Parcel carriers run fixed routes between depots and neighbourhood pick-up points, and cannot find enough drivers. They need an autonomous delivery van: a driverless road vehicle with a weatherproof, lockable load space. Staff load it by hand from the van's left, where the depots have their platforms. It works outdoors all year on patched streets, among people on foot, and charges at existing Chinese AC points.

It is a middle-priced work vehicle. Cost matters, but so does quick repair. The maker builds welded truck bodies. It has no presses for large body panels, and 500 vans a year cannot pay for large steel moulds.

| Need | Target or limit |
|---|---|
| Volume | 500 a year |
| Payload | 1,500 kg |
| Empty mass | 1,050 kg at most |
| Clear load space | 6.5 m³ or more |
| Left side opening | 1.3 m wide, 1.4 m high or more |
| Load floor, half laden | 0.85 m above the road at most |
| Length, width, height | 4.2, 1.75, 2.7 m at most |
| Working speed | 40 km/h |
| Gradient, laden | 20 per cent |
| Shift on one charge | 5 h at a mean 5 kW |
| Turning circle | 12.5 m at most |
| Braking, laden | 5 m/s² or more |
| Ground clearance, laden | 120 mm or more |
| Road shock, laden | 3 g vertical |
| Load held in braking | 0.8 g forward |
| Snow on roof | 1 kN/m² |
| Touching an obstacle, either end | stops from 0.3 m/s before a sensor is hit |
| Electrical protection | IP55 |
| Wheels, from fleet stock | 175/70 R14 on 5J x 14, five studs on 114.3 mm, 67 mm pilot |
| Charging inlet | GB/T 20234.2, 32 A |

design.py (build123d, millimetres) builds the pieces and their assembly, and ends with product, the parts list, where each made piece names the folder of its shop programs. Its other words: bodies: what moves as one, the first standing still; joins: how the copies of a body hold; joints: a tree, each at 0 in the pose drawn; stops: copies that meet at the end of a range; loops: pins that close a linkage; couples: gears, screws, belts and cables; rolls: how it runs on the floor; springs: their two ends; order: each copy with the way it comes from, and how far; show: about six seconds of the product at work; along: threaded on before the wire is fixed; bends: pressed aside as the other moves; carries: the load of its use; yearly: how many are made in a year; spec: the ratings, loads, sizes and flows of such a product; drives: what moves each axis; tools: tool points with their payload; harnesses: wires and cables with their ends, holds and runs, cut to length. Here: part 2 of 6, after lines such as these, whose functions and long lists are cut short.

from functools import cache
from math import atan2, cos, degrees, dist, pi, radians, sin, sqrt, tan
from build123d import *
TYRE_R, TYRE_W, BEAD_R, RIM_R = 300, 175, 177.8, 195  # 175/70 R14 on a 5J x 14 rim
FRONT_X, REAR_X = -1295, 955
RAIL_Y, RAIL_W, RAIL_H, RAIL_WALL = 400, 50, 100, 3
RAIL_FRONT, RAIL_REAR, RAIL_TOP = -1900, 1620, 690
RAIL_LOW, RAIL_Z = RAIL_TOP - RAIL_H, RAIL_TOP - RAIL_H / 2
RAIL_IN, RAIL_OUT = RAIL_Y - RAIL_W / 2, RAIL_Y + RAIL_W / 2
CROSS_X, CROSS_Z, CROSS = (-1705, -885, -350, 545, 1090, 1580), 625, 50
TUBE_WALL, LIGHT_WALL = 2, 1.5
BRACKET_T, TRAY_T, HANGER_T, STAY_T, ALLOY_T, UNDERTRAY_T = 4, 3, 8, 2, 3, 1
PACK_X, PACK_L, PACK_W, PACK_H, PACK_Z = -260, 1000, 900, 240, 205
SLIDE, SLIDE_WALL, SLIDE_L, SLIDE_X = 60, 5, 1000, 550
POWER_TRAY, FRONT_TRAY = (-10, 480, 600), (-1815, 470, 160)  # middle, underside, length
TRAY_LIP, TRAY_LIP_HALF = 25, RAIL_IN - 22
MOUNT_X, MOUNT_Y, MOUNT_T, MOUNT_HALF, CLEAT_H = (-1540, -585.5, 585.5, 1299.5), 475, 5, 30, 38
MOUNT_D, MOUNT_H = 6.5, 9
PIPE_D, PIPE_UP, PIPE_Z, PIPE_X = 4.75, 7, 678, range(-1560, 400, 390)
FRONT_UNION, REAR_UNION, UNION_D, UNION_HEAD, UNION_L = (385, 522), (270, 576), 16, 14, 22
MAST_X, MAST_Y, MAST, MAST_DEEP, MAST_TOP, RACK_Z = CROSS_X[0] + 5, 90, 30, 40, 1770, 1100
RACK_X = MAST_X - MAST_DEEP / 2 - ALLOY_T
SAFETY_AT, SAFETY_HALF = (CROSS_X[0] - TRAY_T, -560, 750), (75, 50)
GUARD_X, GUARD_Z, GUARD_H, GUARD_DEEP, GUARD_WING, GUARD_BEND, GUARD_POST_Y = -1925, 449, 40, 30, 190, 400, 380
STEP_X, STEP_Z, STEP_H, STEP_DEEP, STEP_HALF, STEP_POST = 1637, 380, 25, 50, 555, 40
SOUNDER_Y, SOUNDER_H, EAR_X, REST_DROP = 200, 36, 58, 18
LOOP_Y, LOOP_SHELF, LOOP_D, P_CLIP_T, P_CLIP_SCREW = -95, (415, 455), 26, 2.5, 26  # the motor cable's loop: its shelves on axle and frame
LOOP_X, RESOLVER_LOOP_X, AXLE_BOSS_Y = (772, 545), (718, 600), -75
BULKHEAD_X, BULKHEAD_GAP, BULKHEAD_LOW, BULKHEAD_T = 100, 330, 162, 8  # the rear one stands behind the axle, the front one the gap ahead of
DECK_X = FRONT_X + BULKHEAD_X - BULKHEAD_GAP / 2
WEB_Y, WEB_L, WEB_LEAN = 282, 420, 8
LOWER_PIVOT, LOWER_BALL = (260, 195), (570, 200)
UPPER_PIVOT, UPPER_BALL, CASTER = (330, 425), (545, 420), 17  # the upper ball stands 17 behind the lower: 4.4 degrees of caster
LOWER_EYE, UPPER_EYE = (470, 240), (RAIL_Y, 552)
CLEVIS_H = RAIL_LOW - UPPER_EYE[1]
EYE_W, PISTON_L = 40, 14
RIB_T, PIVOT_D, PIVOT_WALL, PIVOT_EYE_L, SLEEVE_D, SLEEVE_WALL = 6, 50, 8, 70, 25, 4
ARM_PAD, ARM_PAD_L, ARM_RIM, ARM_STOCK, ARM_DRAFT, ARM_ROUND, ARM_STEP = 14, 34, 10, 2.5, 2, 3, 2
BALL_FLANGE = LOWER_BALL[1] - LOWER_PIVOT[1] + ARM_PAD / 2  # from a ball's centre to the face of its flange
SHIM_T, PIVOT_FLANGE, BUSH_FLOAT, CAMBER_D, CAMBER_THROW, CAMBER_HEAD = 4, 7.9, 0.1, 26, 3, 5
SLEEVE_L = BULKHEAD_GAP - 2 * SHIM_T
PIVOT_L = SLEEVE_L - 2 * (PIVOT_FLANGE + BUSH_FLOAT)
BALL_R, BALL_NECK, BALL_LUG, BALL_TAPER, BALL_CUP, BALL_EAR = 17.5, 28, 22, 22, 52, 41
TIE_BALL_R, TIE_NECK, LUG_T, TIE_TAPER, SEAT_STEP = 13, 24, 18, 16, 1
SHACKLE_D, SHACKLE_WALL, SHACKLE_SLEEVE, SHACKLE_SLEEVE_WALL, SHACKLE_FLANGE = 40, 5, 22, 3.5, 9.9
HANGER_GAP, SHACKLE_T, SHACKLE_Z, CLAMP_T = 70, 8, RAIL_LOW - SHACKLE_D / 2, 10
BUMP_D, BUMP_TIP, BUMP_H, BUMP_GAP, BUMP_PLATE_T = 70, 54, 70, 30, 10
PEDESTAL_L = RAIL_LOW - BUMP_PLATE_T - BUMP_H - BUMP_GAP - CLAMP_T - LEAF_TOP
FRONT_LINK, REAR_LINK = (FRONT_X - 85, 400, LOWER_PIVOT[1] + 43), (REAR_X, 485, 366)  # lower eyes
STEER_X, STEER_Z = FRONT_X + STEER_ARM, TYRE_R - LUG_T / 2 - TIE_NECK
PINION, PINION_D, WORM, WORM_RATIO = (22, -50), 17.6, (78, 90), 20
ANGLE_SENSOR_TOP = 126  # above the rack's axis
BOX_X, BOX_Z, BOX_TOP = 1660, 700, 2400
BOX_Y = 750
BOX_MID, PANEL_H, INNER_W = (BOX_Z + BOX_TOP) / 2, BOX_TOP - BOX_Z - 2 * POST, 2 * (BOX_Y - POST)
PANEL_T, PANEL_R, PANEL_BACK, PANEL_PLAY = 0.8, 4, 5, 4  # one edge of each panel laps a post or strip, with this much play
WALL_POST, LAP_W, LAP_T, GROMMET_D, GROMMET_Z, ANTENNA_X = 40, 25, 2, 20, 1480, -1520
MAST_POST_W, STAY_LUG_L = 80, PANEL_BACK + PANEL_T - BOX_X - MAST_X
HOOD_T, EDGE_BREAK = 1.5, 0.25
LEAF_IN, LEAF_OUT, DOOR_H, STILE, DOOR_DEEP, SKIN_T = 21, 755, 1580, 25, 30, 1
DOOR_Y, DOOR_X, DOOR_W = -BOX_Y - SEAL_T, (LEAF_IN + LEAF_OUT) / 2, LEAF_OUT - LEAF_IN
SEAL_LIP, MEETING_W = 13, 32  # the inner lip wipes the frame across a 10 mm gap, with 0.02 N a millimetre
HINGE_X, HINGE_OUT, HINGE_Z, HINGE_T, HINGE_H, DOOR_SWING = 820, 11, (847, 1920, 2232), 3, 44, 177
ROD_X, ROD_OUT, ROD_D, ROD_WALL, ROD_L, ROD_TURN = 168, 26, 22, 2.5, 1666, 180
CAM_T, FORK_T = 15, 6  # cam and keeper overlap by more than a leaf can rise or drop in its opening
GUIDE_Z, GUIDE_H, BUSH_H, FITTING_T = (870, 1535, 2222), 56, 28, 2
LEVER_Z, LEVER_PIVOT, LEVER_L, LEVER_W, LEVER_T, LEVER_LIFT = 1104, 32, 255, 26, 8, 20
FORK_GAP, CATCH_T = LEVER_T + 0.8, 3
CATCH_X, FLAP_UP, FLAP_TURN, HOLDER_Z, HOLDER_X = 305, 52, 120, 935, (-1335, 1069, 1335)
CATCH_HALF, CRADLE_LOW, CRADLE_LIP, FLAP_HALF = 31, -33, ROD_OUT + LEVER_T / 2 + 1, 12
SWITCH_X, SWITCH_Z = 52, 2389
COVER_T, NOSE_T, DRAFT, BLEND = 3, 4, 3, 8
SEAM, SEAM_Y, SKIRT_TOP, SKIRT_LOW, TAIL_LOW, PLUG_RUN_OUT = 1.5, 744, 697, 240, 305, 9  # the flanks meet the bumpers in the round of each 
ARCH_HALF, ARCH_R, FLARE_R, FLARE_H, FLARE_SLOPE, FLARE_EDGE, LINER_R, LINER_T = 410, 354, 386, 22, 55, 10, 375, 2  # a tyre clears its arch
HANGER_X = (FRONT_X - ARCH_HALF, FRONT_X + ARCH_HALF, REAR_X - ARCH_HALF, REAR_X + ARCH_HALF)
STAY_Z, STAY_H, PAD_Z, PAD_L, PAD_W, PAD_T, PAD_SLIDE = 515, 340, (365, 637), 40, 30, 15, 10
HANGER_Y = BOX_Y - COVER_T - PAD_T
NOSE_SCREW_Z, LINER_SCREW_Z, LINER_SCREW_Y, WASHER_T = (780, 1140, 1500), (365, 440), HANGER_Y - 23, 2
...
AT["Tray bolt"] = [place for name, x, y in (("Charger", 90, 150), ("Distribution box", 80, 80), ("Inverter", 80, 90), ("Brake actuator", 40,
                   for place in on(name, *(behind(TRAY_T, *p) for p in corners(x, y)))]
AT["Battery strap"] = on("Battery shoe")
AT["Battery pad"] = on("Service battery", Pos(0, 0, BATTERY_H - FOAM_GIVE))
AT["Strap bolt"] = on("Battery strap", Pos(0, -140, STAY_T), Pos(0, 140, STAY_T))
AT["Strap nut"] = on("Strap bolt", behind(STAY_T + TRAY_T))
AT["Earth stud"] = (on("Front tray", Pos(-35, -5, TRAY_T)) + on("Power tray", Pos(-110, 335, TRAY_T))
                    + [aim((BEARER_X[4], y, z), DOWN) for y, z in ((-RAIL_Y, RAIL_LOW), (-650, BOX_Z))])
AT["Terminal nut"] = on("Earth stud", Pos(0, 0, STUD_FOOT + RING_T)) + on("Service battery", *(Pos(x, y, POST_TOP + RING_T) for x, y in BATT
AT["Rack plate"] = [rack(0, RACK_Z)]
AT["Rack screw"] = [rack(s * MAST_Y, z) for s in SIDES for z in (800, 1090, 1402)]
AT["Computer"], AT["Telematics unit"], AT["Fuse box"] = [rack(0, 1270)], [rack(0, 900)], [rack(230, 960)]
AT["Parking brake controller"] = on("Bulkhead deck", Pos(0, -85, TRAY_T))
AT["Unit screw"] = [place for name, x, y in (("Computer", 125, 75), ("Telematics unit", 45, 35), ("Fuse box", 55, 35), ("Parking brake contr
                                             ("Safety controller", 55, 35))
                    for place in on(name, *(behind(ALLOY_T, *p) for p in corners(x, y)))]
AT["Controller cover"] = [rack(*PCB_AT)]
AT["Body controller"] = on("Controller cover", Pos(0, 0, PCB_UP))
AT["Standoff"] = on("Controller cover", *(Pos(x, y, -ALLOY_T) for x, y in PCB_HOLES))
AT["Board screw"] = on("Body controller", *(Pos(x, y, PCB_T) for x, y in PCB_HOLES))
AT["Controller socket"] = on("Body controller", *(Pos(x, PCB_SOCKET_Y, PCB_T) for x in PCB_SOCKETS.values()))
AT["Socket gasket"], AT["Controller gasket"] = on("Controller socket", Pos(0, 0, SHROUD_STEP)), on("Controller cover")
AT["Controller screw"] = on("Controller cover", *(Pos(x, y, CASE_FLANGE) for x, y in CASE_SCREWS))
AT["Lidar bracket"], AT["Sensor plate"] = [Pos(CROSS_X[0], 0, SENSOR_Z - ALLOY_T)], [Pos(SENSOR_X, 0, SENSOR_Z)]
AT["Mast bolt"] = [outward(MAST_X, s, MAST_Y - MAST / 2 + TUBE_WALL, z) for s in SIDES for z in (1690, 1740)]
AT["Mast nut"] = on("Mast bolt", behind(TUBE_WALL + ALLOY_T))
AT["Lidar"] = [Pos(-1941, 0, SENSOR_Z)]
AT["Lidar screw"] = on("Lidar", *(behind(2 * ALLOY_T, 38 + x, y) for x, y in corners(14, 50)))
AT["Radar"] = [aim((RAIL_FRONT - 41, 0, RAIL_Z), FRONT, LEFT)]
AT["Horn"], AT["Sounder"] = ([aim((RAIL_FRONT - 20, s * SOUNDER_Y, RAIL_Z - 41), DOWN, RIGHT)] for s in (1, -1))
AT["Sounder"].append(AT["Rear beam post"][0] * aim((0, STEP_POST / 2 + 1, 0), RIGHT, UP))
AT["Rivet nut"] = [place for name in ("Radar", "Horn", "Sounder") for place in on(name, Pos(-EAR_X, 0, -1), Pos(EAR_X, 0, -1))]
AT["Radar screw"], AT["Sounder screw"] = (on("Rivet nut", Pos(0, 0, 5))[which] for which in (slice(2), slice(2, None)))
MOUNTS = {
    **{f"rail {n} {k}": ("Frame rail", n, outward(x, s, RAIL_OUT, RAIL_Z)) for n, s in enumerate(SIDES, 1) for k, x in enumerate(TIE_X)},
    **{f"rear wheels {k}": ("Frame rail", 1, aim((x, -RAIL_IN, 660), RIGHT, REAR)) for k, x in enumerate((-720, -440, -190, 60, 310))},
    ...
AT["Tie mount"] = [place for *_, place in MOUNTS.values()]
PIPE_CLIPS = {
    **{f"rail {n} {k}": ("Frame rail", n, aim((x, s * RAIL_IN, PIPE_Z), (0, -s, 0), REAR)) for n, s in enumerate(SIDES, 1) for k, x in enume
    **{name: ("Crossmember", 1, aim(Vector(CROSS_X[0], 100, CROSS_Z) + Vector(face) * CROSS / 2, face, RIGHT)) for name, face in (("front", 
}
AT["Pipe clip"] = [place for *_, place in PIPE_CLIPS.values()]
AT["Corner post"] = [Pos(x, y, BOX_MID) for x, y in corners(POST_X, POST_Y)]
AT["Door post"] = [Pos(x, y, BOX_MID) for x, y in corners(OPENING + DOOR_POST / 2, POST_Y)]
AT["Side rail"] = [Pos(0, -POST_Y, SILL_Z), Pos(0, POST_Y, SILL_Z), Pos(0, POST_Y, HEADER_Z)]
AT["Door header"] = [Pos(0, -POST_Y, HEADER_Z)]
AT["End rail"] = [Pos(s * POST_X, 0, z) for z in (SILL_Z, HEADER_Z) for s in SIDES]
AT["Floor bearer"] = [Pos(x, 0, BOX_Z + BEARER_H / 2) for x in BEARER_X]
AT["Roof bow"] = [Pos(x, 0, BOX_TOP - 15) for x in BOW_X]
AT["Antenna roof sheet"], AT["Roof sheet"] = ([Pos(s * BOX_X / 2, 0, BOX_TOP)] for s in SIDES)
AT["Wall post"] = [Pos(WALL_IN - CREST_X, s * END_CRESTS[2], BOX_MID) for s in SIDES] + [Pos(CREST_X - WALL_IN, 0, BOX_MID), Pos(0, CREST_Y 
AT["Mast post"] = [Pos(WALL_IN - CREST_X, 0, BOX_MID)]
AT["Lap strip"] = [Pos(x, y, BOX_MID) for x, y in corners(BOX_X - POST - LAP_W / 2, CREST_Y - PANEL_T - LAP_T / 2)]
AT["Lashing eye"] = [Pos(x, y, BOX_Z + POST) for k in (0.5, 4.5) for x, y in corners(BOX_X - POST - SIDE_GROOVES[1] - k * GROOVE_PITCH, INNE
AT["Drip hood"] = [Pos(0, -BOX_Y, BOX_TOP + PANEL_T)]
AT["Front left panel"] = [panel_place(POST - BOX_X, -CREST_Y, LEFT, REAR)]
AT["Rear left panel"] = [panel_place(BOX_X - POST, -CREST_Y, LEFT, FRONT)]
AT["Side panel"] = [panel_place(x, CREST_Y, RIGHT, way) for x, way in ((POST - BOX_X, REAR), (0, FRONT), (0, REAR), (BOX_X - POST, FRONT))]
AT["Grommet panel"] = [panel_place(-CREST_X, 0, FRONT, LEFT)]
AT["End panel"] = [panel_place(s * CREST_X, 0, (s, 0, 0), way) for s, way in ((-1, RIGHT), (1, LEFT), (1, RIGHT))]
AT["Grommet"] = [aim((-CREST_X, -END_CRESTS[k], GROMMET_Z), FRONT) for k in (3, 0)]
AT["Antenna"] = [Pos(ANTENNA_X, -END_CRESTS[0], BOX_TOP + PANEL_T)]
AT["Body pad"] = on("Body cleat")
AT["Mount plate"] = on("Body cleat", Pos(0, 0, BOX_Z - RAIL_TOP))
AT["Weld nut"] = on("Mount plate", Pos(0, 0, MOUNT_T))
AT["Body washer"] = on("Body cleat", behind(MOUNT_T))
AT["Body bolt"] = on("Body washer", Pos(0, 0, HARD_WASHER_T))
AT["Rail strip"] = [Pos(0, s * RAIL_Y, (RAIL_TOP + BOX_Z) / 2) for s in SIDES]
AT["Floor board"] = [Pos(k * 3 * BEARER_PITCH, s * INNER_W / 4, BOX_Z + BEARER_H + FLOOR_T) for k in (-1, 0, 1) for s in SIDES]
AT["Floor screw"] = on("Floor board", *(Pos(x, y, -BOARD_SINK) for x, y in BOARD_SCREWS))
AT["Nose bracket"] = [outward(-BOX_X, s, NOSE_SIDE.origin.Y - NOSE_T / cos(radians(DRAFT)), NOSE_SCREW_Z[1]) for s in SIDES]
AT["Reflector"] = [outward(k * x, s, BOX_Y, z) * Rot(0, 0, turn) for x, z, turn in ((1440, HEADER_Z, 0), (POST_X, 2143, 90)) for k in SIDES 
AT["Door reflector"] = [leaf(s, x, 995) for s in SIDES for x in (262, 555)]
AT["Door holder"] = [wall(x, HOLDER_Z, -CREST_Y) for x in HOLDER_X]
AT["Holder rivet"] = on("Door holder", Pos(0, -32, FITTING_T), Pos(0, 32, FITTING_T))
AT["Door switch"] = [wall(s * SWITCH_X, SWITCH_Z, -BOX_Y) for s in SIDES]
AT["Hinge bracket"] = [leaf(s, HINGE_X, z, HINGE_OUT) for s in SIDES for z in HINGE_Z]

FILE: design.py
AT["Keeper"] = [leaf(s, ROD_X, BOX_MID + k * (ROD_L + CAM_T) / 2, ROD_OUT) for s in SIDES for k in SIDES]

# Doors
AT["Front door skin"], AT["Rear door skin"] = ([wall(s * DOOR_X, BOX_MID)] for s in SIDES)
AT["Hinge stile"] = [Pos(s * (LEAF_OUT - STILE / 2), DOOR_Y + DOOR_DEEP / 2, BOX_MID) for s in SIDES]
AT["Lock stile"] = [Pos(s * (LEAF_IN + STILE / 2), DOOR_Y + DOOR_DEEP / 2, BOX_MID) for s in SIDES]
AT["Door rail"] = [Pos(x, DOOR_Y + DOOR_DEEP / 2, BOX_MID + z) for x, z in corners(DOOR_X, (DOOR_H - STILE) / 2)]
AT["Meeting strip"] = [Pos(LEAF_IN - MEETING_W / 2, 10 - BOX_Y, BOX_MID)]
AT["Upright seal"] = [wall(x, BOX_MID) * Rot(0, 0, turn) for x, turn in ((-LEAF_OUT, 90), (-LEAF_IN, -90), (LEAF_OUT, -90))]
AT["Cross seal"] = on("Front door skin", *(Rot(0, 0, turn) * Pos(0, DOOR_H / 2) for turn in (180, 0)))
AT["Sill seal"], AT["Header seal"] = (on("Rear door skin", Rot(0, 0, turn) * Pos(0, DOOR_H / 2)) for turn in (180, 0))
AT["Hinge strap"] = on("Hinge bracket")
AT["Hinge bush"] = [Pos(p.position) for p in AT["Hinge bracket"]]
AT["Hinge pin"] = on("Hinge bush", Pos(0, 0, HINGE_H / 2 + 2 + HINGE_T))
AT["Door bolt"] = [leaf(s, ROD_X + k * 31, z, FITTING_T) for s in SIDES for z in GUIDE_Z for k in SIDES]
AT["Door nut"] = on("Door bolt", behind(FITTING_T + SKIN_T))
AT["Locking rod"] = [Pos(s * ROD_X, DOOR_Y - ROD_OUT, BOX_MID) for s in SIDES]
AT["Cam"] = on("Keeper")
AT["Rod collar"] = on("Locking rod", Pos(0, 0, GUIDE_Z[0] + GUIDE_H / 2 - BOX_MID), behind(BOX_MID - GUIDE_Z[2] + GUIDE_H / 2 + 0.5))
AT["End guide"] = [leaf(s, ROD_X, z) for s in SIDES for z in GUIDE_Z[::2]]
AT["Middle guide"] = [leaf(s, ROD_X, GUIDE_Z[1]) for s in SIDES]
AT["Rod saddle"] = AT["Rod liner"] = [leaf(s, ROD_X, z + k * (GUIDE_H - BUSH_H) / 2, ROD_OUT) for s in SIDES for z, k in zip(GUIDE_Z, (1, 0, -1))]
AT["Hand lever"] = [leaf(s, ROD_X + LEVER_PIVOT, LEVER_Z, ROD_OUT) for s in SIDES]
AT["Lever lug"] = on("Hand lever")
AT["Lever grip"] = on("Hand lever", Pos(LEVER_L, 0))
AT["Lever pin"] = on("Hand lever", Pos(0, 0, FORK_GAP / 2 + FORK_T))
HINGE_GRIP, LEVER_GRIP = HINGE_H + 4 + 2 * HINGE_T + 0.7, FORK_GAP + 2 * FORK_T + 0.7
AT["Hinge clip"], AT["Lever clip"] = on("Hinge pin", behind(HINGE_GRIP)), on("Lever pin", behind(LEVER_GRIP))
AT["Catch plate"] = [wall(s * CATCH_X, LEVER_Z) for s in SIDES]
AT["Flap rivet"] = on("Catch plate", Pos(0, FLAP_UP, CATCH_T))
AT["Catch flap"] = on("Flap rivet", Pos(0, 0, 0.2))
AT["Door stud"] = [wall(s * CATCH_X, HOLDER_Z) for s in SIDES]
AT["Door rivet"] = [wall(s * CATCH_X + x, z, DOOR_Y - CATCH_T) for s in SIDES
                    for x, z in ((9 - CATCH_HALF, LEVER_Z - 38), (CATCH_HALF - 9, LEVER_Z - 38), (0, HOLDER_Z - 22), (0, HOLDER_Z + 22))]
AT["Switch magnet"] = [wall(s * SWITCH_X, 2348) for s in SIDES]

# Covers, lamps and sensors
AT["Nose"], AT["Front bumper"], AT["Rear bumper"] = [Pos(-BOX_X, 0, BOX_Z)], [Pos(HANGER_X[0], 0, SKIRT_TOP)], [Pos(HANGER_X[3], 0, SKIRT_TOP)]
AT["Left skirt"], AT["Right skirt"] = ([spot(FLANK, TYRE_R, 0, side=s)] for s in SIDES)
AT["Skirt rib"] = [Pos(SKIRT_X, s * (BOX_Y - COVER_T - SKIRT_RIB / 2), z) for s in SIDES for z in SKIRT_RIB_Z]
# No fixing shows on the flanks or the front bumper: pads and tabs are bonded behind the skins, and screwed from inside, from above and from below.
AT["Skirt pad"] = [spot(FLANK.offset(-COVER_T), z, x, side=s) for s in SIDES for x in HANGER_X for z in PAD_Z]
AT["Skirt washer"] = on("Skirt pad", behind(PAD_T + STAY_T))
AT["Bumper tab"] = [Location(facet((BUMPER_X + BUMPER_CROWN, 0, RAIL_Z + 41), s * 3).offset(BUMPER_CROWN)) * behind(COVER_T, 0, TAB_T) for s in SIDES]
FOOT_FALL = FRONT_LOW.z_dir.X / FRONT_LOW.z_dir.Z  # a stay's foot lies on the inside of the bumper's sloping floor
FOOT_DOWN = FRONT_LOW.offset(-COVER_T).origin.Z + (FRONT_LOW.offset(-COVER_T).origin.X - GUARD_X - GUARD_DEEP / 2) * FOOT_FALL - GUARD_Z
TAB_FEET = on("Bumper tab", aim((0, 0, TAB_SCREW), LEFT))
AT["Rivet nut"] += [foot * Pos(0, 0, -TAB_T - 1) for foot in TAB_FEET]
STAY_FEET = on("Bumper stay", aim((0, 0, FOOT_DOWN), FRONT_LOW.z_dir, LEFT) * Pos(0, -FOOT_L / 2 - 3, COVER_T))
NOSE_FEET = [Location(NOSE_FACE) * Pos(0, REST_UP, -NOSE_CROWN) * Rot(0, s * REST_YAW, 0) * Pos(0, 0, NOSE_CROWN) for s in SIDES]
AT["Nose rest"] = [Pos((foot * behind(NOSE_T)).position) * Rot(0, 0, s * REST_YAW) for s, foot in zip(SIDES, NOSE_FEET)]
AT["Nose washer"] = [spot(NOSE_SIDE, z, -BOX_X - 28, side=s) for s in SIDES for z in NOSE_SCREW_Z] + NOSE_FEET
AT["Skirt screw"], AT["Nose screw"] = on("Skirt washer", Pos(0, 0, WASHER_T)), on("Nose washer", Pos(0, 0, WASHER_T))
STEP_FEET = [spot(STEP_FACE, STEP_Z, y=y) for y in range(-480, 481, 320)]
AT["Bumper washer"] = TAB_FEET + STAY_FEET + BUMPER_FEET + [foot * Pos(0, 0, STRIP_RAIL) for foot in STEP_FEET]
AT["Tab screw"], AT["Bumper screw"] = (on("Bumper washer", Pos(0, 0, WASHER_T))[which] for which in (slice(2), slice(2, None)))
AT["Lidar gasket"] = [spot(HEAD_FACE, LIDAR_Z, y=0) * behind(NOSE_T)]
AT["Nose closure"] = [Pos(-CREST_X, 0, NOSE_ROOF.origin.Z)]
AT["Wheel liner"] = [across(x, s, BOX_Y - 8, TYRE_R) for x, s in AXLES]
AT["Liner screw"] = on("Wheel liner", *(aim((k * (LINER_R - LINER_T), LINER_SCREW_Y - BOX_Y + 8, z - TYRE_R), (-k, 0, 0)) for k in SIDES for z in LINER_SCREW_Z))
AT["Ultrasonic sensor"] = [spot(FLANK, z, x, side=s) for s in SIDES for x, z in ((FRONT_X - 320, 588), (FRONT_X + 320, 588), (REAR_X - 320, 588), (1416, 491))]
# The headlamps stand on the frame. Their faces follow the bumper's corners, 1 mm clear, and their projectors look straight ahead.
LAMP_FACES = [spot(LAMP_FACE, LAMP_Z, y=LAMP_Y, side=s) * Pos(0, 0, 1) for s in SIDES]
AT["Left headlamp"], AT["Right headlamp"] = ([aim((LAMP_SEAT_X, s * LAMP_Y, LAMP_Z), FRONT, LEFT)] for s in SIDES)
AT["Headlamp bezel"] = [face * Rot(0, 0, 90 + 90 * s) * Pos(k * BEZEL_X, 0, 2) for s, face in zip(SIDES, LAMP_FACES) for k in SIDES]
AT["Headlamp lens"] = [aim(spot(LAMP_FACE.offset(PROJECTOR_UP), LAMP_Z, y=y, side=s).position, FRONT, LEFT) for s in SIDES for y in PROJECTOR_Y]
AT["Headlamp screw"] = [aim((LAMP_SEAT_X + TRAY_T, s * y, LAMP_Z), REAR) for s in SIDES for y in PROJECTOR_Y]
AT["Tail lamp"] = [aim((TAIL_FACE.origin.X, s * 620, TAIL_FACE.origin.Z), REAR, (0, s, 0)) for s in SIDES]
AT["Reversing lens"] = on("Tail lamp", Pos(-50, 0, 9))
AT["Rear reflector"] = [spot(REAR_FACE, 490, y=s * 530) for s in SIDES]
AT["Hatch gasket"] = [spot(DISPLAY_FACE, 950, y=0)]
AT["Service hatch"], AT["Hatch nut"] = on("Hatch gasket", Pos(0, 0, HATCH_GAP)), on("Hatch gasket", *(Pos(*p) for p in corners(HATCH_W / 2 - 12, 90)))
AT["Display"], AT["Hatch screw"] = on("Service hatch", Pos(0, 0, ALLOY_T)), on("Hatch nut", Pos(0, 0, HATCH_GAP + ALLOY_T))
AT["Inspection cap"] = [spot(CREASE_FACE, CAP_Z, DISCONNECT_X)]
AT["Charging inlet"] = [spot(FLANK, 345, 420)]
AT["Lamp screw"] = inside("Tail lamp", [(-55, 0), (55, 0)]) + on("Display", *(behind(ALLOY_T, *p) for p in corners(220, 80))) + inside("Charging inlet", corners(34, 34))
AT["Camera pod"] = [spot(NOSE_SIDE.offset(0.1), POD_AT[1], POD_AT[0], side=s) * Rot(0, 0, 90 + 90 * s) for s in SIDES]
POD_TIP = Pos(POD_LENS[0], 0, POD_LENS[1]) * Rot(0, POD_LEAN, 0)
AT["Pod camera"] = on("Camera pod", POD_TIP)
AT["Nose bead"] = [spot(NOSE_SIDE, BEAD_Z, BEAD_X, side=s) for s in SIDES]
# Cameras and domes stand on the mast and the frame, and only look out through the covers.
CAMERA_HOLES = [spot(HEAD_FACE, LIDAR_Z, y=s * 120) for s in SIDES] + [spot(REAR_FACE, 490, y=-130)]
DOME_HOLES = [spot(CHIN, 1703, y=0), spot(REAR_FACE, 490, y=0)]

AT["Camera"], AT["Dome lidar"] = ([place * Pos(0, 0, -SENSOR_BACK) for place in places] for places in (CAMERA_HOLES, DOME_HOLES))
AT["Dome gasket"], AT["Rear sensor plate"] = [DOME_HOLES[0] * behind(NOSE_T)], AT["Dome lidar"][1:]
AT["Side window"] = [spot(HEAD_SIDE, 1797, SENSOR_X, side=s) for s in SIDES]
AT["Side camera"] = [aim((SENSOR_X, s * SIDE_CAMERA_Y, place.position.Z), (0, s, 0), (-s, 0, 0)) for s, place in zip(SIDES, AT["Side window"])]
AT["Stop button"], AT["Key switch"] = ([spot(NOSE_SIDE, z, BEAD_X)] for z in (1380, 1200))
AT["Sensor nut"] = ([place * behind(BRACKET_T if place.position.X > 0 else ALLOY_T) for name in ("Camera", "Side camera", "Dome lidar") for place in AT[name]]
                    + inside("Stop button") + on("Antenna", behind(PANEL_T)) + inside("Key switch"))
AT["Front contact strip"], AT["Rear contact strip"] = on("Guard beam", aim((-GUARD_DEEP / 2, 0, 0), DOWN, RIGHT)), [spot(STEP_FACE, STEP_Z, y=0)]
AT["Strip backing"] = AT["Front contact strip"]
STRIP_BACK = LAMP_FACE.offset(-COVER_T - BACKING_T)
STRIP_LEADS = [spot(STRIP_BACK, GUARD_Z, y=-STRIP_LEAD_Y[0], side=-1), spot(STEP_FACE, STEP_Z, y=STRIP_LEAD_Y[1])]

# Tapped holes: the screw, which of its copies, thread, pitch, and the hole's start and end under the head. Plastic units have brass inserts.
TAPPED = {
    "Ball joint": ("Ball joint bolt", slice(2), 10, 1.5, ARM_PAD, ARM_PAD + BALL_CUP / 2 - BALL_FLANGE),
    "Hub bearing": ("Hub bolt", slice(4), 10, 1.5, LUG_T, LUG_T + 12),
    "Front caliper": ("Caliper bolt", slice(2), 12, 1.75, LUG_T, LUG_T + 14),
    "Rear caliper": ("Caliper bolt", slice(4, 6), 12, 1.75, LUG_T, LUG_T + 14),
    "Steering housing": ("Steering bolt", slice(4), 10, 1.5, BULKHEAD_T, 29),
    "Steering motor stator": ("Steering motor screw", slice(3), 6, 1, 8, 20),
    "Traction motor stator": ("Motor bolt", slice(3), 10, 1.5, 12, 34),
    "Traction battery": ("Battery bolt", slice(8), 10, 1.5, SLIDE_WALL + UNDERTRAY_T, 31),
    "Charger": ("Tray bolt", slice(4), 8, 1.25, TRAY_T, 20),
    "Distribution box": ("Tray bolt", slice(4, 8), 8, 1.25, TRAY_T, 20),
    "Inverter": ("Tray bolt", slice(8, 12), 8, 1.25, TRAY_T, 20),
    "Brake actuator": ("Tray bolt", slice(12, 16), 8, 1.25, TRAY_T, 20),
    "Computer": ("Unit screw", slice(4), 6, 1, ALLOY_T, 19),
    "Telematics unit": ("Unit screw", slice(4, 8), 6, 1, ALLOY_T, 19),
    "Fuse box": ("Unit screw", slice(8, 12), 6, 1, ALLOY_T, 19),
    "Parking brake controller": ("Unit screw", slice(12, 16), 6, 1, TRAY_T, 19),
    "Lidar": ("Lidar screw", slice(4), 6, 1, 2 * ALLOY_T, 19),
    "Safety controller": ("Unit screw", slice(16, 20), 6, 1, TRAY_T, 19),
    "Axle housing": ("Bracket bolt", slice(2), 8, 1.25, TRAY_T, 18),
    "Left headlamp": ("Headlamp screw", slice(2), 6, 1, TRAY_T, 19),
    "Right headlamp": ("Headlamp screw", slice(2, 4), 6, 1, TRAY_T, 19),
    "Tail lamp": ("Lamp screw", slice(2), 5, 0.8, COVER_T, 11),
    "Display": ("Lamp screw", slice(4, 8), 5, 0.8, ALLOY_T, 11),
    "Charging inlet": ("Lamp screw", slice(8, 12), 5, 0.8, COVER_T, 11),
}

# Sockets of the bought units: the middle of the mouth, the way the plug comes out, and its kind
SOCKET_X = RACK_X - 28
SOCKETS = {
    "Traction battery": {"power": ((255, -230, 370), REAR, "M40 6"), "signal": ((-60, 465, 400), RIGHT, "Deutsch 12")},
    "Distribution box": {"battery": ((285, -230, 535), REAR, "M40 6"), "inverter": ((55, -230, 535), FRONT, "M40 6"), "charger": ((55, -290, 510), FRONT, "M23 6"),
                         "contactors": ((285, -295, 535), REAR, "Deutsch 4")},
    "Inverter": {"power": ((170, 95, 535), LEFT, "M40 6"), "motor": ((285, 160, 535), REAR, "M40 6"),
                 "resolver": ((285, 240, 535), REAR, "M12 8"), "signal": ((285, 295, 535), REAR, "Deutsch 4")},
    "Charger": {"power": ((-190, -85, 510), LEFT, "M23 6"), "inlet": ((-65, 230, 520), REAR, "M40 8"),
                "output": ((-315, 100, 520), FRONT, "SB175"), "signal": ((-315, 230, 520), FRONT, "Deutsch 12")},
    "Traction motor stator": {"power": ((LOOP_X[0], 82, 430), LEFT, "M40 6"), "resolver": ((RESOLVER_LOOP_X[0], 82, 430), LEFT, "M12 8")},
    "Steering motor stator": {"power": ((STEER_X + WORM[0], 175, 417), UP, "M40 4"), "signal": ((STEER_X + WORM[0] + 60, 175, 357), REAR, "Deutsch 2"),
                              "sensor": ((STEER_X + WORM[0], 115, 414), UP, "M12 4")},
    "Steering housing": {"sensor": ((STEER_X + PINION[0], PINION[1], STEER_Z + ANGLE_SENSOR_TOP + 12), UP, "M12 4")},
    "Axle housing": {side: ((REAR_X - 34, s * 570, 336), (0, -s, 0), "Superseal 3") for side, s in zip(("left", "right"), SIDES)},
    "Brake actuator": {"power": ((-1842, -100, 588), UP, "M40 4"), "signal": ((-1780, -100, 588), UP, "Deutsch 6"),
                       "front wheels": ((-1745, -130, 495), REAR, "Deutsch 4"), "rear wheels": ((-1745, -175, 495), REAR, "Deutsch 6"),
                       "front left": ((-1750, -215, 520), REAR, "fitting"), "front right": ((-1750, -85, 520), REAR, "fitting"),
                       "rear left": ((-1750, -215, 555), REAR, "fitting"), "rear right": ((-1750, -85, 555), REAR, "fitting")},
    "Parking brake controller": {"power": ((DECK_X - 85, -60, 618), FRONT, "Deutsch 2"), "signal": ((DECK_X - 85, -115, 618), FRONT, "Deutsch 6"),
                                 "motors": ((DECK_X + 85, -115, 618), REAR, "Deutsch 4")},
    "Computer": {**{name: ((SOCKET_X, y, 1385), UP, plug) for name, y, plug in (
                     ("left side", -130, "SMA"), ("left front", -70, "SMA"), ("dome", -25, "M12 8"), ("lidar", 25, "M12 8"), ("right front", 70, "SMA"), ("right side", 130, "SMA"))},
                 **{name: ((SOCKET_X, y, 1155), DOWN, "M12 8") for name, y in (("body bus", -130), ("chassis bus", -82), ("telematics", -30), ("display", 60), ("radar", 115))},
                 "left pod": ((SOCKET_X, -165, 1330), LEFT, "SMA"), "rear lidar": ((SOCKET_X, -165, 1270), LEFT, "M12 8"), "rear camera": ((SOCKET_X, -165, 1210), LEFT, "SMA"),
                 "right pod": ((SOCKET_X, 165, 1330), RIGHT, "SMA"), "power": ((SOCKET_X, 165, 1230), RIGHT, "Deutsch 4")},
    "Telematics unit": {"data": ((SOCKET_X, -30, 965), UP, "M12 8"), "antenna": ((SOCKET_X, 20, 965), UP, "SMA")},
    "Fuse box": {"computer": ((SOCKET_X, 270, 1030), UP, "Deutsch 4"), "controller": ((SOCKET_X, 190, 1030), UP, "Deutsch 6"),
                 "battery": ((SOCKET_X, 325, 980), RIGHT, "SB175"), "charger": ((SOCKET_X, 272, 890), DOWN, "SB175"), "parking": ((SOCKET_X, 135, 990), LEFT, "Deutsch 2"),
                 "steering": ((SOCKET_X, 220, 890), DOWN, "SB50"), "brake": ((SOCKET_X, 175, 890), DOWN, "SB50"), "standby": ((SOCKET_X, 325, 925), RIGHT, "Deutsch 2")},
    "Safety controller": {"rack": ((-1731, -560, 815), UP, "Deutsch 12"), "front": ((-1770, -520, 750), FRONT, "Deutsch 4"), "rear": ((-1731, -470, 750), RIGHT, "Deutsch 6")},
    "Radar": {"data": ((RAIL_FRONT - 51, 0, 685), UP, "Superseal 4")},
}
SOCKET_D = {"M40": 44, "M23": 28, "M12": 16, "SMA": 9, "Deutsch": 24, "Superseal": 18, "SB175": 44, "SB50": 34, "fitting": 14}


# ------------------------------------------------------------------ features that many pieces share
def block(xs, ys, zs, r=0, mode=Mode.ADD):
    """A block between limits (a single number stands for plus and minus); r rounds its upright edges."""
    (x0, x1), (y0, y1), (z0, z1) = (sorted(v) if isinstance(v, tuple) else (-v, v) for v in (xs, ys, zs))
    with BuildSketch(Plane(((x0 + x1) / 2, (y0 + y1) / 2, z0))) as plan:
        RectangleRounded(x1 - x0, y1 - y0, r) if r else Rectangle(x1 - x0, y1 - y0)
    extrude(plan.sketch, z1 - z0, mode=mode)


def rounds(d, start, end, points=((0, 0),), plane=Plane.XY, mode=Mode.ADD):
    """Bosses or holes at points of a plane, from start to end along its normal."""
    with BuildSketch(plane.offset(start)) as circles:
        with Locations(*points):
            Circle(d / 2)
    extrude(circles.sketch, end - start, dir=plane.z_dir, mode=mode)


def outline(points):
    """A polygon; a third number on a point is the radius of that corner."""
    with BuildSketch() as shape:
        Polygon(*[p[:2] for p in points], align=None)
        for r in {p[2] for p in points if len(p) > 2}:
            fillet([v for v in shape.vertices() if any(p[2:] == (r,) and dist(p[:2], (v.X, v.Y)) < 0.001 for p in points)], r)
    return shape.sketch


def plate(points, start, end, plane=Plane.XY, mode=Mode.ADD):
    extrude(plane.offset(start) * outline(points), end - start, dir=plane.z_dir, mode=mode)


def both_halves(points):
    return points + [(-p[0], *p[1:]) for p in reversed(points)]


def turned(points, mode=Mode.ADD):
    """A profile of (radius, z), revolved."""
    revolve(Plane.XZ * outline(points), Axis.Z, mode=mode)


def folded(points, t, r, half, plane=Plane.XZ):
    """Folded sheet: points run along one face, the metal lies to their left, r is the inside radius."""
    p = [Vector(*q) for q in points]
    ways = [(b - a).normalized() for a, b in zip(p, p[1:])]
    near, far = [], []
    for q, a, b in zip(p, ways[:1] + ways, ways + ways[-1:]):
        o, turn = q + Vector(-a.Y - b.Y, a.X + b.X) * (t / (1 + a.dot(b))), a.cross(b).Z
        radii = [(), ()] if abs(turn) < 1e-6 else [(r + t,), (r,)] if turn > 0 else [(r,), (r + t,)]
        near.append((q.X, q.Y, *radii[0]))
        far.append((o.X, o.Y, *radii[1]))
    plate(near + far[::-1], -half, half, plane)


def tube(plane, w, h, wall_t, length, r=None):
    """Rectangular tube about the origin, along the plane's normal."""
    r = r or 2 * wall_t
    with BuildSketch(plane) as section:
        RectangleRounded(w, h, r)
        RectangleRounded(w - 2 * wall_t, h - 2 * wall_t, r - wall_t, mode=CUT)
    extrude(section.sketch, length / 2, both=True)


def hexagon(flats, start, end, mode=Mode.ADD):
    plate(ring(flats / sqrt(3), range(0, 360, 60)), start, end, mode=mode)


def edge_normals(part):
    """Each edge, with the normals of the faces that meet there."""
    normals = {}
    for face in part.faces():
        for edge in face.edges().filter_by(lambda e: e.length > 0.001):
            normals.setdefault(edge, []).append(face.normal_at(edge @ 0.5))
    return normals.items()


def brush(blank, size):
    """Breaks the long cut edges of a piece that is too large for the tumbler; size 0 leaves a blank as the laser cuts it."""
    if size:
        chamfer([edge for edge, n in edge_normals(blank) if n[0].dot(n[-1]) < 0.5 and edge.length > 9 and not edge.is_closed], size)


def seen_from(piece, places):
    return [AT[piece][0].inverse() * p for p in (AT[places] if isinstance(places, str) else places)]


def holes(piece, places, d, end, start=-1):
    """Holes in a piece wherever the named screws or fittings pass through it."""
    with Locations(*[p * Pos(0, 0, -(start + end) / 2) for p in seen_from(piece, places)]):
        Cylinder(d / 2, end - start, mode=CUT)


def stem_hole():
    with BuildSketch() as hole:
        Circle(STEM_D / 2 + 0.25)
        split(bisect_by=Plane.YZ.offset(STEM_FLAT + 0.15), keep=Keep.BOTTOM)
        fillet(hole.vertices().group_by(Axis.X)[-1], 4.5)
    return hole.sketch


def rounded(w, h, r):
    """The corners of a rounded rectangle."""
    return both_halves([(w / 2, -h / 2, r), (w / 2, h / 2, r)])

def windows(piece, places, sketch, depth):
    """Openings of one shape in a piece, at places on its face."""
    for place in seen_from(piece, places):
        extrude(place * sketch, depth, both=True, mode=CUT)


def mount_holes(piece):
    """Holes for the tie mounts and pipe clips that any copy of a piece carries."""
    holes(piece, [AT[piece][0] * AT[piece][n - 1].inverse() * place for host, n, place in (*MOUNTS.values(), *PIPE_CLIPS.values()) if host == piece], MOUNT_D, 5)


def fittings(unit):
    """A bought unit's sockets and tapped holes."""
    for at, out, plug in SOCKETS.get(unit, {}).values():
        rounds(SOCKET_D[plug.split()[0]], -22, 0, plane=Plane(seen_from(unit, [aim(at, out)])[0]))
    if unit in TAPPED:
        screw, which, d, _, start, end = TAPPED[unit]
        holes(unit, AT[screw][which], d, end, start)


def threads(unit):
    screw, which, d, pitch, start, end = TAPPED[unit]
    return [{"male": False, "d": d, "pitch": pitch, "from": (p * Pos(0, 0, -start)).position, "to": (p * Pos(0, 0, -end)).position}
            for p in seen_from(unit, AT[screw][which])]


ALONG_Y = Plane((0, 0, 0), x_dir=REAR, z_dir=RIGHT)


# ------------------------------------------------------------------ frame
def make_frame_rail():
    with BuildPart() as rail:
        tube(Plane.YZ, RAIL_W, RAIL_H, RAIL_WALL, RAIL_REAR - RAIL_FRONT)
        mount_holes("Frame rail")
    return rail.part


def make_crossmember():
    with BuildPart() as member:
        tube(Plane.ZX, CROSS, CROSS, RAIL_WALL, 2 * RAIL_IN)
        mount_holes("Crossmember")
    return member.part


def make_bumper_beam():
    with BuildPart() as beam:
        tube(Plane.ZX, 80, 40, RAIL_WALL, 900)
        holes("Bumper beam", "Rivet nut", 7, 5)
        mount_holes("Bumper beam")
    return beam.part


GUARD_KNEE, GUARD_YAW = spot(STRIP_BACK.offset(-GUARD_DEEP / 2), 0, GUARD_X).position.Y, LAMP_FACE.z_dir.get_angle(Vector(FRONT))
GUARD_TIP = GUARD_WING * sin(radians(GUARD_YAW)), GUARD_KNEE + GUARD_WING * cos(radians(GUARD_YAW))


def make_guard_beam():
    """It backs the contact strip, through the bumper's skin and the hard foam behind that."""
    with BuildPart() as beam:
        with BuildLine():
            path = FilletPolyline((GUARD_TIP[0], -GUARD_TIP[1]), (0, -GUARD_KNEE), (0, GUARD_KNEE), GUARD_TIP, radius=GUARD_BEND)
        with BuildSketch(Plane(path @ 0, x_dir=UP, z_dir=path % 0)):
            RectangleRounded(GUARD_H, GUARD_DEEP, 2 * TUBE_WALL)
            RectangleRounded(GUARD_H - 2 * TUBE_WALL, GUARD_DEEP - 2 * TUBE_WALL, TUBE_WALL, mode=CUT)
        sweep()
    return beam.part


def make_bumper_stay():
    with BuildPart() as stay:
        folded([(0, GUARD_H / 2 - 5), (0, FOOT_DOWN), (FOOT_L, FOOT_DOWN - FOOT_L * FOOT_FALL)], STAY_T, STAY_T, TAB_W / 2)
        holes("Bumper stay", STAY_FEET, 3.8, 8)
    return stay.part


def make_guard_post():
    with BuildPart() as post:
        tube(Plane.XY, GUARD_DEEP, GUARD_H, TUBE_WALL, GUARD_POST_L)
    return post.part


def make_rear_beam():
    with BuildPart() as beam:
        tube(Plane.ZX, STEP_H, STEP_DEEP, TUBE_WALL, 2 * STEP_HALF)
        holes("Rear beam", "Bumper screw", 3.8, 12)
    return beam.part


def make_rear_beam_post():
    with BuildPart() as post:
        tube(Plane.XY, STEP_POST, STEP_POST, RAIL_WALL, STEP_POST_L)
        holes("Rear beam post", "Rivet nut", 7, 5)
        mount_holes("Rear beam post")
    return post.part


def make_bumper_rest():
    with BuildPart() as angle:
        folded([(REST_DROP + STAY_T, -66), (REST_DROP + STAY_T, 0), (-12, 0)], STAY_T, STAY_T, 20, Plane.YZ)
        rounds(3.8, -STAY_T, 0, mode=CUT)
    return angle.part


def make_headlamp_bracket():
    half, length = LAMP_BRACKET_H / 2, PROJECTOR_Y[1] + 23 - RAIL_OUT
    with BuildPart() as channel:
        folded(both_halves([(half, -32), (half, 0)]), TRAY_T, 4, length / 2, Plane.YZ.offset(length / 2))
        holes("Headlamp bracket", "Headlamp screw", 7, 5)
        holes("Headlamp bracket", "Left headlamp", 22, 5)
        mount_holes("Headlamp bracket")
    return channel.part


def make_safety_plate():
    with BuildPart() as panel:
        block(SAFETY_HALF[0], (-90, SAFETY_HALF[1]), (-TRAY_T, 0), 8)
        holes("Safety plate", "Unit screw", 6.6, 5)
    return panel.part


def make_cable_hanger():
    with BuildPart() as angle:
        folded([(95, 0), (0, 0), (0, CROSS_Z + 15 - LOOP_SHELF[1])], TRAY_T, 4, 20)
        holes("Cable hanger", "Clamp screw", 6.6, 8)
        mount_holes("Cable hanger")
    return angle.part


def make_cable_tab():
    with BuildPart() as tab:
        block(15, (-18, CROSS_Z + 15 - AT["Cable tab"][0].position.Z), (-TRAY_T, 0), 6)
        mount_holes("Cable tab")
    return tab.part


def make_outrigger():
    with BuildPart() as outrigger:
        tube(Plane.ZX, 30, 30, TUBE_WALL, HANGER_Y - STAY_T - RAIL_OUT)
    return outrigger.part


def hanger(slide):
    """A channel beside a wheel arch, which carries the liner and two pads of the flank; slide is their play each way."""
    half = ARCH_HALF - LINER_R
    with BuildPart() as channel:
        folded(both_halves([(half, -40), (half, 0)]), STAY_T, STAY_T, STAY_H / 2)
        with BuildSketch() as slots:
            with Locations(*[(0, z - STAY_Z) for z in PAD_Z]):
                SlotCenterToCenter(2 * slide, 5.5) if slide else Circle(2.75)
        extrude(slots.sketch, -STAY_T, mode=CUT)
        rounds(3.8, -half, half, [(z - STAY_Z, LINER_SCREW_Y - HANGER_Y) for z in LINER_SCREW_Z], Plane.YZ, CUT)
    return channel.part


def make_skirt_hanger():
    """A flank grows 10 mm more than the frame over 40 K, and slides forward in these slots."""
    return hanger(PAD_SLIDE)


def make_bumper_hanger():
    """Its round holes locate the flank against the rear bumper and the tail lamp."""
    return hanger(0)


def make_battery_post():
    with BuildPart() as post:
        tube(Plane.XY, 40, 40, RAIL_WALL, RAIL_LOW - PACK_Z + SLIDE_WALL)
        brush(post.part, EDGE_BREAK)
    return post.part


def make_slide_rail():
    with BuildPart() as rail:
        plate([(0, 0), (SLIDE, 0), (SLIDE, SLIDE_WALL), (SLIDE_WALL, SLIDE_WALL), (SLIDE_WALL, SLIDE), (0, SLIDE)], -SLIDE_L / 2, SLIDE_L / 2, Plane.ZX)
        holes("Slide rail", "Battery bolt", 12, 10)
        brush(rail.part, EDGE_BREAK)
    return rail.part


def make_bulkhead(edge=EDGE_BREAK):
    low = BULKHEAD_LOW - RAIL_LOW
    with BuildPart() as bulkhead:
        plate(both_halves([(320, 0, 10), (350, 50, 10), (RAIL_IN, 50), (RAIL_IN, 0), (RAIL_OUT, 0), (RAIL_OUT, -50, 30), (365, -140, 30), (365, -205, 30),
                           (298, -285, 30), (298, low, 30)]), 0, BULKHEAD_T, Plane.YZ)
        plate(both_halves([(250, -45, 40), (200, -240, 40)]), -1, 10, Plane.YZ, CUT)
        holes("Bulkhead", on("Camber bush", Pos(CAMBER_THROW, 0)), CAMBER_D + 0.3, 10)
        holes("Bulkhead", "Brake union", UNION_D + 0.5, 10)
        holes("Bulkhead", "Steering bolt", 11, 0, -2 * BULKHEAD_GAP)
        brush(bulkhead.part, edge)
    return bulkhead.part


def make_bulkhead_web(edge=EDGE_BREAK):
    """Webs and deck box the two bulkheads in, and carry the braking force up to the rails."""
    with BuildPart() as web:
        block(BULKHEAD_GAP / 2, (0, TRAY_T), (-WEB_L, 0))
        holes("Bulkhead web", "Web grommet", GROMMET_D, 5)
        brush(web.part, edge)
    return web.part


def make_hose_bracket():
    with BuildPart() as tab:
        plate(both_halves([(20, CROSS_Z - CROSS / 2 - REAR_UNION[1]), (20, -20, 12)]), -BULKHEAD_T, 0)
        rounds(UNION_D + 0.5, -BULKHEAD_T, 0, mode=CUT)
    return tab.part


def make_damper_bracket():
    half, top = EYE_W / 2 + BRACKET_T, CLEVIS_H
    with BuildPart() as clevis:
        folded([(half, -20), (half, top), (-half, top), (-half, -20)], BRACKET_T, 4, 22)
        plate(both_halves([(22, top + 1), (22, -20, 16)]), -half, half, Plane.YZ, Mode.INTERSECT)
        rounds(12.5, -half, half, plane=Plane.YZ, mode=CUT)
    return clevis.part


def make_spring_hanger():
    step = (RAIL_W - HANGER_GAP) / 2
    with BuildPart() as cheek:
        folded([(step, 220), (step, 125), (0, 70), (0, -28)], HANGER_T, 10, 55, Plane.YZ)
        plate(both_halves([(55, 220, 10), (55, 55, 20), (24, -28, 20)]), -20, 20, Plane.XZ, Mode.INTERSECT)
        rounds(14.5, -20, 20, plane=Plane.XZ, mode=CUT)
    return cheek.part


def round_tube(d, wall_t, length):
    with BuildPart() as sleeve:
        Cylinder(d / 2, length)
        Cylinder(d / 2 - wall_t, length, mode=CUT)
    return sleeve.part


def make_shackle_tube():
    return round_tube(SHACKLE_D, SHACKLE_WALL, RAIL_W)


def make_bump_stop_pedestal():
    with BuildPart() as pedestal:
        tube(Plane.XY, 60, 40, BRACKET_T, PEDESTAL_L)
    return pedestal.part


def make_bump_stop_plate():
    with BuildPart() as pad:
        block(BUMP_D / 2 + 2, BUMP_D / 2 + 2, (0, BUMP_PLATE_T), 12)
        rounds(10, 0, BUMP_PLATE_T, mode=CUT)
    return pad.part


def make_bump_stop():
    """The axle meets it 14 mm above its laden height. With the leaf it holds a laden 3 g within the travel, while the damper has over 20 mm left."""
    with BuildPart() as buffer:
        turned([(0, 1 - BUMP_PLATE_T), (5, 1 - BUMP_PLATE_T), (5, 0), (BUMP_D / 2, 0), (BUMP_TIP / 2, BUMP_H, 10), (0, BUMP_H)])
    return buffer.part


def make_body_cleat():
    """Its cheeks are welded to the rail, above the harness."""
    root = RAIL_OUT - MOUNT_Y
    with BuildPart() as cleat:
        folded(both_halves([(MOUNT_HALF, -CLEAT_H), (MOUNT_HALF, 0)]), MOUNT_T, MOUNT_T, -root)
        plate([(root, 1), (28, 1), (28, -24, 6), (root, -CLEAT_H)], -MOUNT_HALF, MOUNT_HALF, Plane.YZ, Mode.INTERSECT)
        rounds(15, -MOUNT_T, 0, mode=CUT)
    return cleat.part


def tray(name, low, length):
    with BuildPart() as pan:
        folded([(-RAIL_IN, RAIL_Z - low), (-RAIL_IN, 0), (RAIL_IN, 0), (RAIL_IN, RAIL_Z - low)], TRAY_T, 4, length / 2, Plane.YZ)
        holes(name, "Tray bolt", 9, 5)
        holes(name, "Strap bolt", 7, 8)
        holes(name, "Unit screw", 6.6, 5)
        holes(name, "Tie mount", MOUNT_D, 5)
        rounds(20, 0, TRAY_T, [(0, 0)] if length < 200 else [(0, y) for y in (-320, 0, 320)], mode=CUT)
    return pan.part


def make_power_tray(edge=EDGE_BREAK):
    with BuildPart() as pan:
        add(tray("Power tray", *POWER_TRAY[1:]))
        brush(pan.part, edge)
    return pan.part


def make_bulkhead_deck():
    return tray("Bulkhead deck", RAIL_LOW - TRAY_T, BULKHEAD_GAP)


def make_front_tray():
    """Two lips, folded down, carry battery and brake unit across to the legs; they end clear of the die that folds these."""
    low, length = FRONT_TRAY[1:]
    edge = length / 2 + 4 + TRAY_T
    lip = [(length / 2, TRAY_T), (edge, TRAY_T), (edge, TRAY_T - TRAY_LIP)]
    with BuildPart() as pan:
        add(tray("Front tray", low, length))
        for s in SIDES:
            folded([(s * x, z) for x, z in lip[::-s]], TRAY_T, 4, TRAY_LIP_HALF)
    return pan.part


def make_mast_tube():
    with BuildPart() as mast:
        tube(Plane.XY, MAST_DEEP, MAST, TUBE_WALL, MAST_TOP - CROSS_Z - CROSS / 2)
        holes("Mast tube", "Rack screw", 5, MAST_DEEP + 5)
        holes("Mast tube", "Mast bolt", 7, 5)
        holes("Mast tube", "Mast bolt", 13, -5, -MAST)  # lets the bolt and its key in
    return mast.part


def make_mast_plate():
    with BuildPart() as cap:
        block(MAST_DEEP / 2 + 4, MAST_Y + MAST / 2 + 4, (0, MOUNT_T), 6)
    return cap.part


def make_stay_lug():
    """One on the mast laps one on the box's wall. Their wide holes take up 4 mm each way before the bolt clamps them."""
    with BuildPart() as lug:
        plate([(STAY_LUG_L, -20), (STAY_LUG_L, 20), (-20, 20, 16), (-20, -20, 16)], 0, MOUNT_T)
        rounds(16, 0, MOUNT_T, mode=CUT)
    return lug.part


def barbed_stem():
    turned([(0, 0), (MOUNT_D / 2, 0), (MOUNT_D / 2, -RAIL_WALL), (MOUNT_D / 2 + 0.4, -RAIL_WALL), (2.2, -9), (0, -9)])
    block(2, 5, (-9, 0), mode=CUT)


def make_tie_mount():
    with BuildPart() as mount:
        block(12, 6, (0, MOUNT_H), 2)
        block(3, 6, (2, 5), mode=CUT)
        barbed_stem()
    return mount.part


def make_pipe_clip():
    with BuildPart() as clip:
        block(5, 4.5, (0, PIPE_UP + 4), 1)
        rounds(PIPE_D, -5, 5, [(0, PIPE_UP)], Plane.YZ, CUT)
        plate(both_halves([(1.5, PIPE_UP), (2.6, PIPE_UP + 4)]), -5, 5, Plane.YZ, CUT)
        barbed_stem()
    return clip.part


def make_cable_clamp():
    middle = [(0, LOOP_D / 2 + P_CLIP_T)]
    with BuildPart() as clamp:
        rounds(LOOP_D + 2 * P_CLIP_T, -10, 10, middle, Plane.XZ)
        block((0, P_CLIP_SCREW + 9), 10, (0, P_CLIP_T))
        rounds(LOOP_D, -10, 10, middle, Plane.XZ, CUT)
        rounds(6.5, 0, P_CLIP_T, [(P_CLIP_SCREW, 0)], mode=CUT)
    return clamp.part


def make_undertray(edge=EDGE_BREAK):
    with BuildPart() as shield:
        block(SLIDE_X - 5, PACK_W / 2, (0, UNDERTRAY_T), 20)
        holes("Undertray", "Battery bolt", 12, 5)
        brush(shield.part, edge)
    return shield.part


# ------------------------------------------------------------------ front suspension
def make_pivot_sleeve():
    """Quenched and tempered tube. The bolt, tightened to 240 N m, clamps it between the bulkheads, and the bushes turn on it."""
    return round_tube(SLEEVE_D, SLEEVE_WALL, SLEEVE_L)


def make_pivot_shim():
    """Slid in after the wishbone, and chosen to fill the gap and set the caster. It is hardened, and carries the sleeve across the camber bush's hole."""
    with BuildPart() as shim:
        turned([(8.5, 0), (PIVOT_D / 2, 0), (PIVOT_D / 2, SHIM_T), (8.5, SHIM_T)])
    return shim.part


def make_camber_bush():
    """Turned by its hexagon, it moves the pivot bolt in or out and so sets the camber."""
    with BuildPart() as bush:
        plate([(CAMBER_THROW + x, y) for x, y in ring(36 / sqrt(3), range(30, 390, 60))], 0, CAMBER_HEAD)
        rounds(CAMBER_D, 0.5 - BULKHEAD_T, 0, [(CAMBER_THROW, 0)])
        chamfer(bush.edges().group_by(Axis.Z)[0], 0.5)
        rounds(16.2, -BULKHEAD_T, CAMBER_HEAD, mode=CUT)
    return bush.part


def make_shackle_sleeve():
    return round_tube(SHACKLE_SLEEVE, SHACKLE_SLEEVE_WALL, HANGER_GAP)


def flanged_bush(tube_d, wall_t, sleeve_d, length, flange):
    """1 mm larger than the bore of its tube."""
    seat, bore, rim = tube_d / 2 - wall_t + 0.5, sleeve_d / 2 + 0.05, tube_d / 2
    with BuildPart() as bush:
        turned([(bore, -length), (seat - 1.5, -length), (seat, 3 - length), (seat, 0), (rim, 0), (rim, flange, 2), (bore, flange)])
    return bush.part


def make_pivot_bush():
    """The two of a wishbone stand 236 apart: full braking presses them with 7 MPa, and one flange with 9."""
    return flanged_bush(PIVOT_D, PIVOT_WALL, SLEEVE_D, PIVOT_EYE_L, PIVOT_FLANGE)


def make_shackle_bush():
    return flanged_bush(SHACKLE_D, SHACKLE_WALL, SHACKLE_SLEEVE, 24, SHACKLE_FLANGE)


PIVOT_ENDS = [DECK_X - FRONT_X + s * PIVOT_L / 2 for s in SIDES]
LOWER_SEAT, UPPER_SEAT = (0, LOWER_BALL[0] - LOWER_PIVOT[0]), (CASTER, UPPER_BALL[0] - UPPER_PIVOT[0])
ARM_TOP, ARM_FLOOR = ARM_PAD / 2 + ARM_STOCK, -0.5  # the two faces of the lower web
# Pairs of cheeks on a lower wishbone, for the damper and the drop link: x, y and z of the eye, its radius, and where the cheeks begin and end along y
CHEEKS = [(0, LOWER_EYE[0] - LOWER_PIVOT[0], LOWER_EYE[1] - LOWER_PIVOT[1], 20, 130, 270),
          (FRONT_LINK[0] - FRONT_X, FRONT_LINK[1] - LOWER_PIVOT[0], FRONT_LINK[2] - LOWER_PIVOT[1], 22, 114, 166)]
CHEEK_FLOOR = 18  # the cheeks are milled down to here
LOWER_TOOLING, UPPER_TOOLING, TOOLING_D = [(-150, 80), (53, 80), (-60, 215), (0, 235), (44, 200)], [(-140, 80), (69, 80), (-53, 161), (60, 161)], 6.5  # holes by which they are held for milling


def arm_outline(seat, front, rear, inner):
    """From the rear pivot eye round the ball joint to the front one, and back between the legs."""
    tip = both_halves([(BALL_EAR + 17, -24, 20), (BALL_EAR + 17, 16, 14), (24, 40, 14)])
    return outline(rear + [(seat[0] + x, seat[1] + y, r) for x, y, r in tip] + front + inner)


def arm_body(plan, side_view):
    """The legs draw from the parting at z = 0."""
    with BuildPart() as body:
        extrude(plan, 30, dir=UP, taper=ARM_DRAFT)
        mirror(about=Plane.XY)
        plate(side_view, -300, 300, Plane.YZ, Mode.INTERSECT)
        fillet([edge for edge, n in edge_normals(body.part) if n[0].dot(n[-1]) < 0.5 and edge.bounding_box().max.Y > 1], ARM_ROUND)
    return body.part


def arm_pocket(plan, end, floor):
    """A pocket that opens downward, within the rims."""
    with BuildSketch(Plane.XY.offset(floor - 30)) as pocket:
        add(offset(plan, -ARM_RIM, mode=Mode.PRIVATE))
        add(outline([(-300, 50), (300, 50), (300, end), (-300, end)]), mode=Mode.INTERSECT)
        fillet([v for v in pocket.vertices() if min(abs(v.Y - 50), abs(v.Y - end)) < 0.001], 2 * ARM_ROUND)
    with BuildPart() as sand:
        extrude(pocket.sketch, 30, dir=UP, taper=ARM_DRAFT)
        fillet(sand.edges().group_by(Axis.Z)[-1], ARM_ROUND)
    return sand.part


def pivot_eyes(casting):
    r, slope = PIVOT_D / 2, PIVOT_D / 2 * tan(radians(ARM_DRAFT))
    with BuildPart() as eye:
        turned([(0, ARM_STOCK), (r, ARM_STOCK - slope), (r, slope - PIVOT_EYE_L, ARM_ROUND), (0, -PIVOT_EYE_L)])
    add([aim((x, 0, 0), (s, 0, 0), LEFT) * eye.part for x, s in zip(PIVOT_ENDS, SIDES)])
    fillet([edge for edge in valleys(casting.part) if edge.center().Y < r + 1], ARM_ROUND)


def cheek(x, y, z, r, start, end):
    with BuildPart() as lug:
        extrude(outline([(x + a, (start + end) / 2 + b, c) for a, b, c in rounded(RIB_T + 3 * ARM_STOCK, end - start, 4)]), z + r, taper=1.5)
        with BuildSketch(Plane.YZ.offset(x)) as side_view:
            with Locations((y, z)):
                Circle(r)
            Polygon((start, 0), (end, 0), (end, CHEEK_FLOOR), (start, CHEEK_FLOOR), align=None)
            make_hull(side_view.edges())
        extrude(side_view.sketch, 20, both=True, mode=Mode.INTERSECT)
    return lug.part


def lower_casting():
    """The right lower wishbone as cast: x along its pivot, y outward. A channel section, with 130 MPa at 3 g."""
    pad = LOWER_SEAT[1] - ARM_PAD_L
    plan = arm_outline(LOWER_SEAT, [(-128, 176, 40), (-210, 38, 20), (-210, 0)], [(80, 0), (80, 110, 60)], [(-157, 0), (-157, 36, 12), (-84, 104, 30), (26, 104, 25), (26, 0)])
    with BuildPart() as casting:
        add(arm_body(plan, [(0, ARM_TOP), (0, -18), (100, -28, 200), (215, -28, 60), (pad, -ARM_TOP, 20), (400, -ARM_TOP), (400, ARM_TOP)]))
        add(arm_pocket(plan, pad - 22, ARM_FLOOR), mode=CUT)
        add([cheek(x + s * (EYE_W + RIB_T) / 2, *rest) for x, *rest in CHEEKS for s in SIDES])
        fillet([edge for edge in valleys(casting.part) if abs(edge.center().Z - ARM_TOP) < 0.001], ARM_ROUND)
        pivot_eyes(casting)
    return casting.part
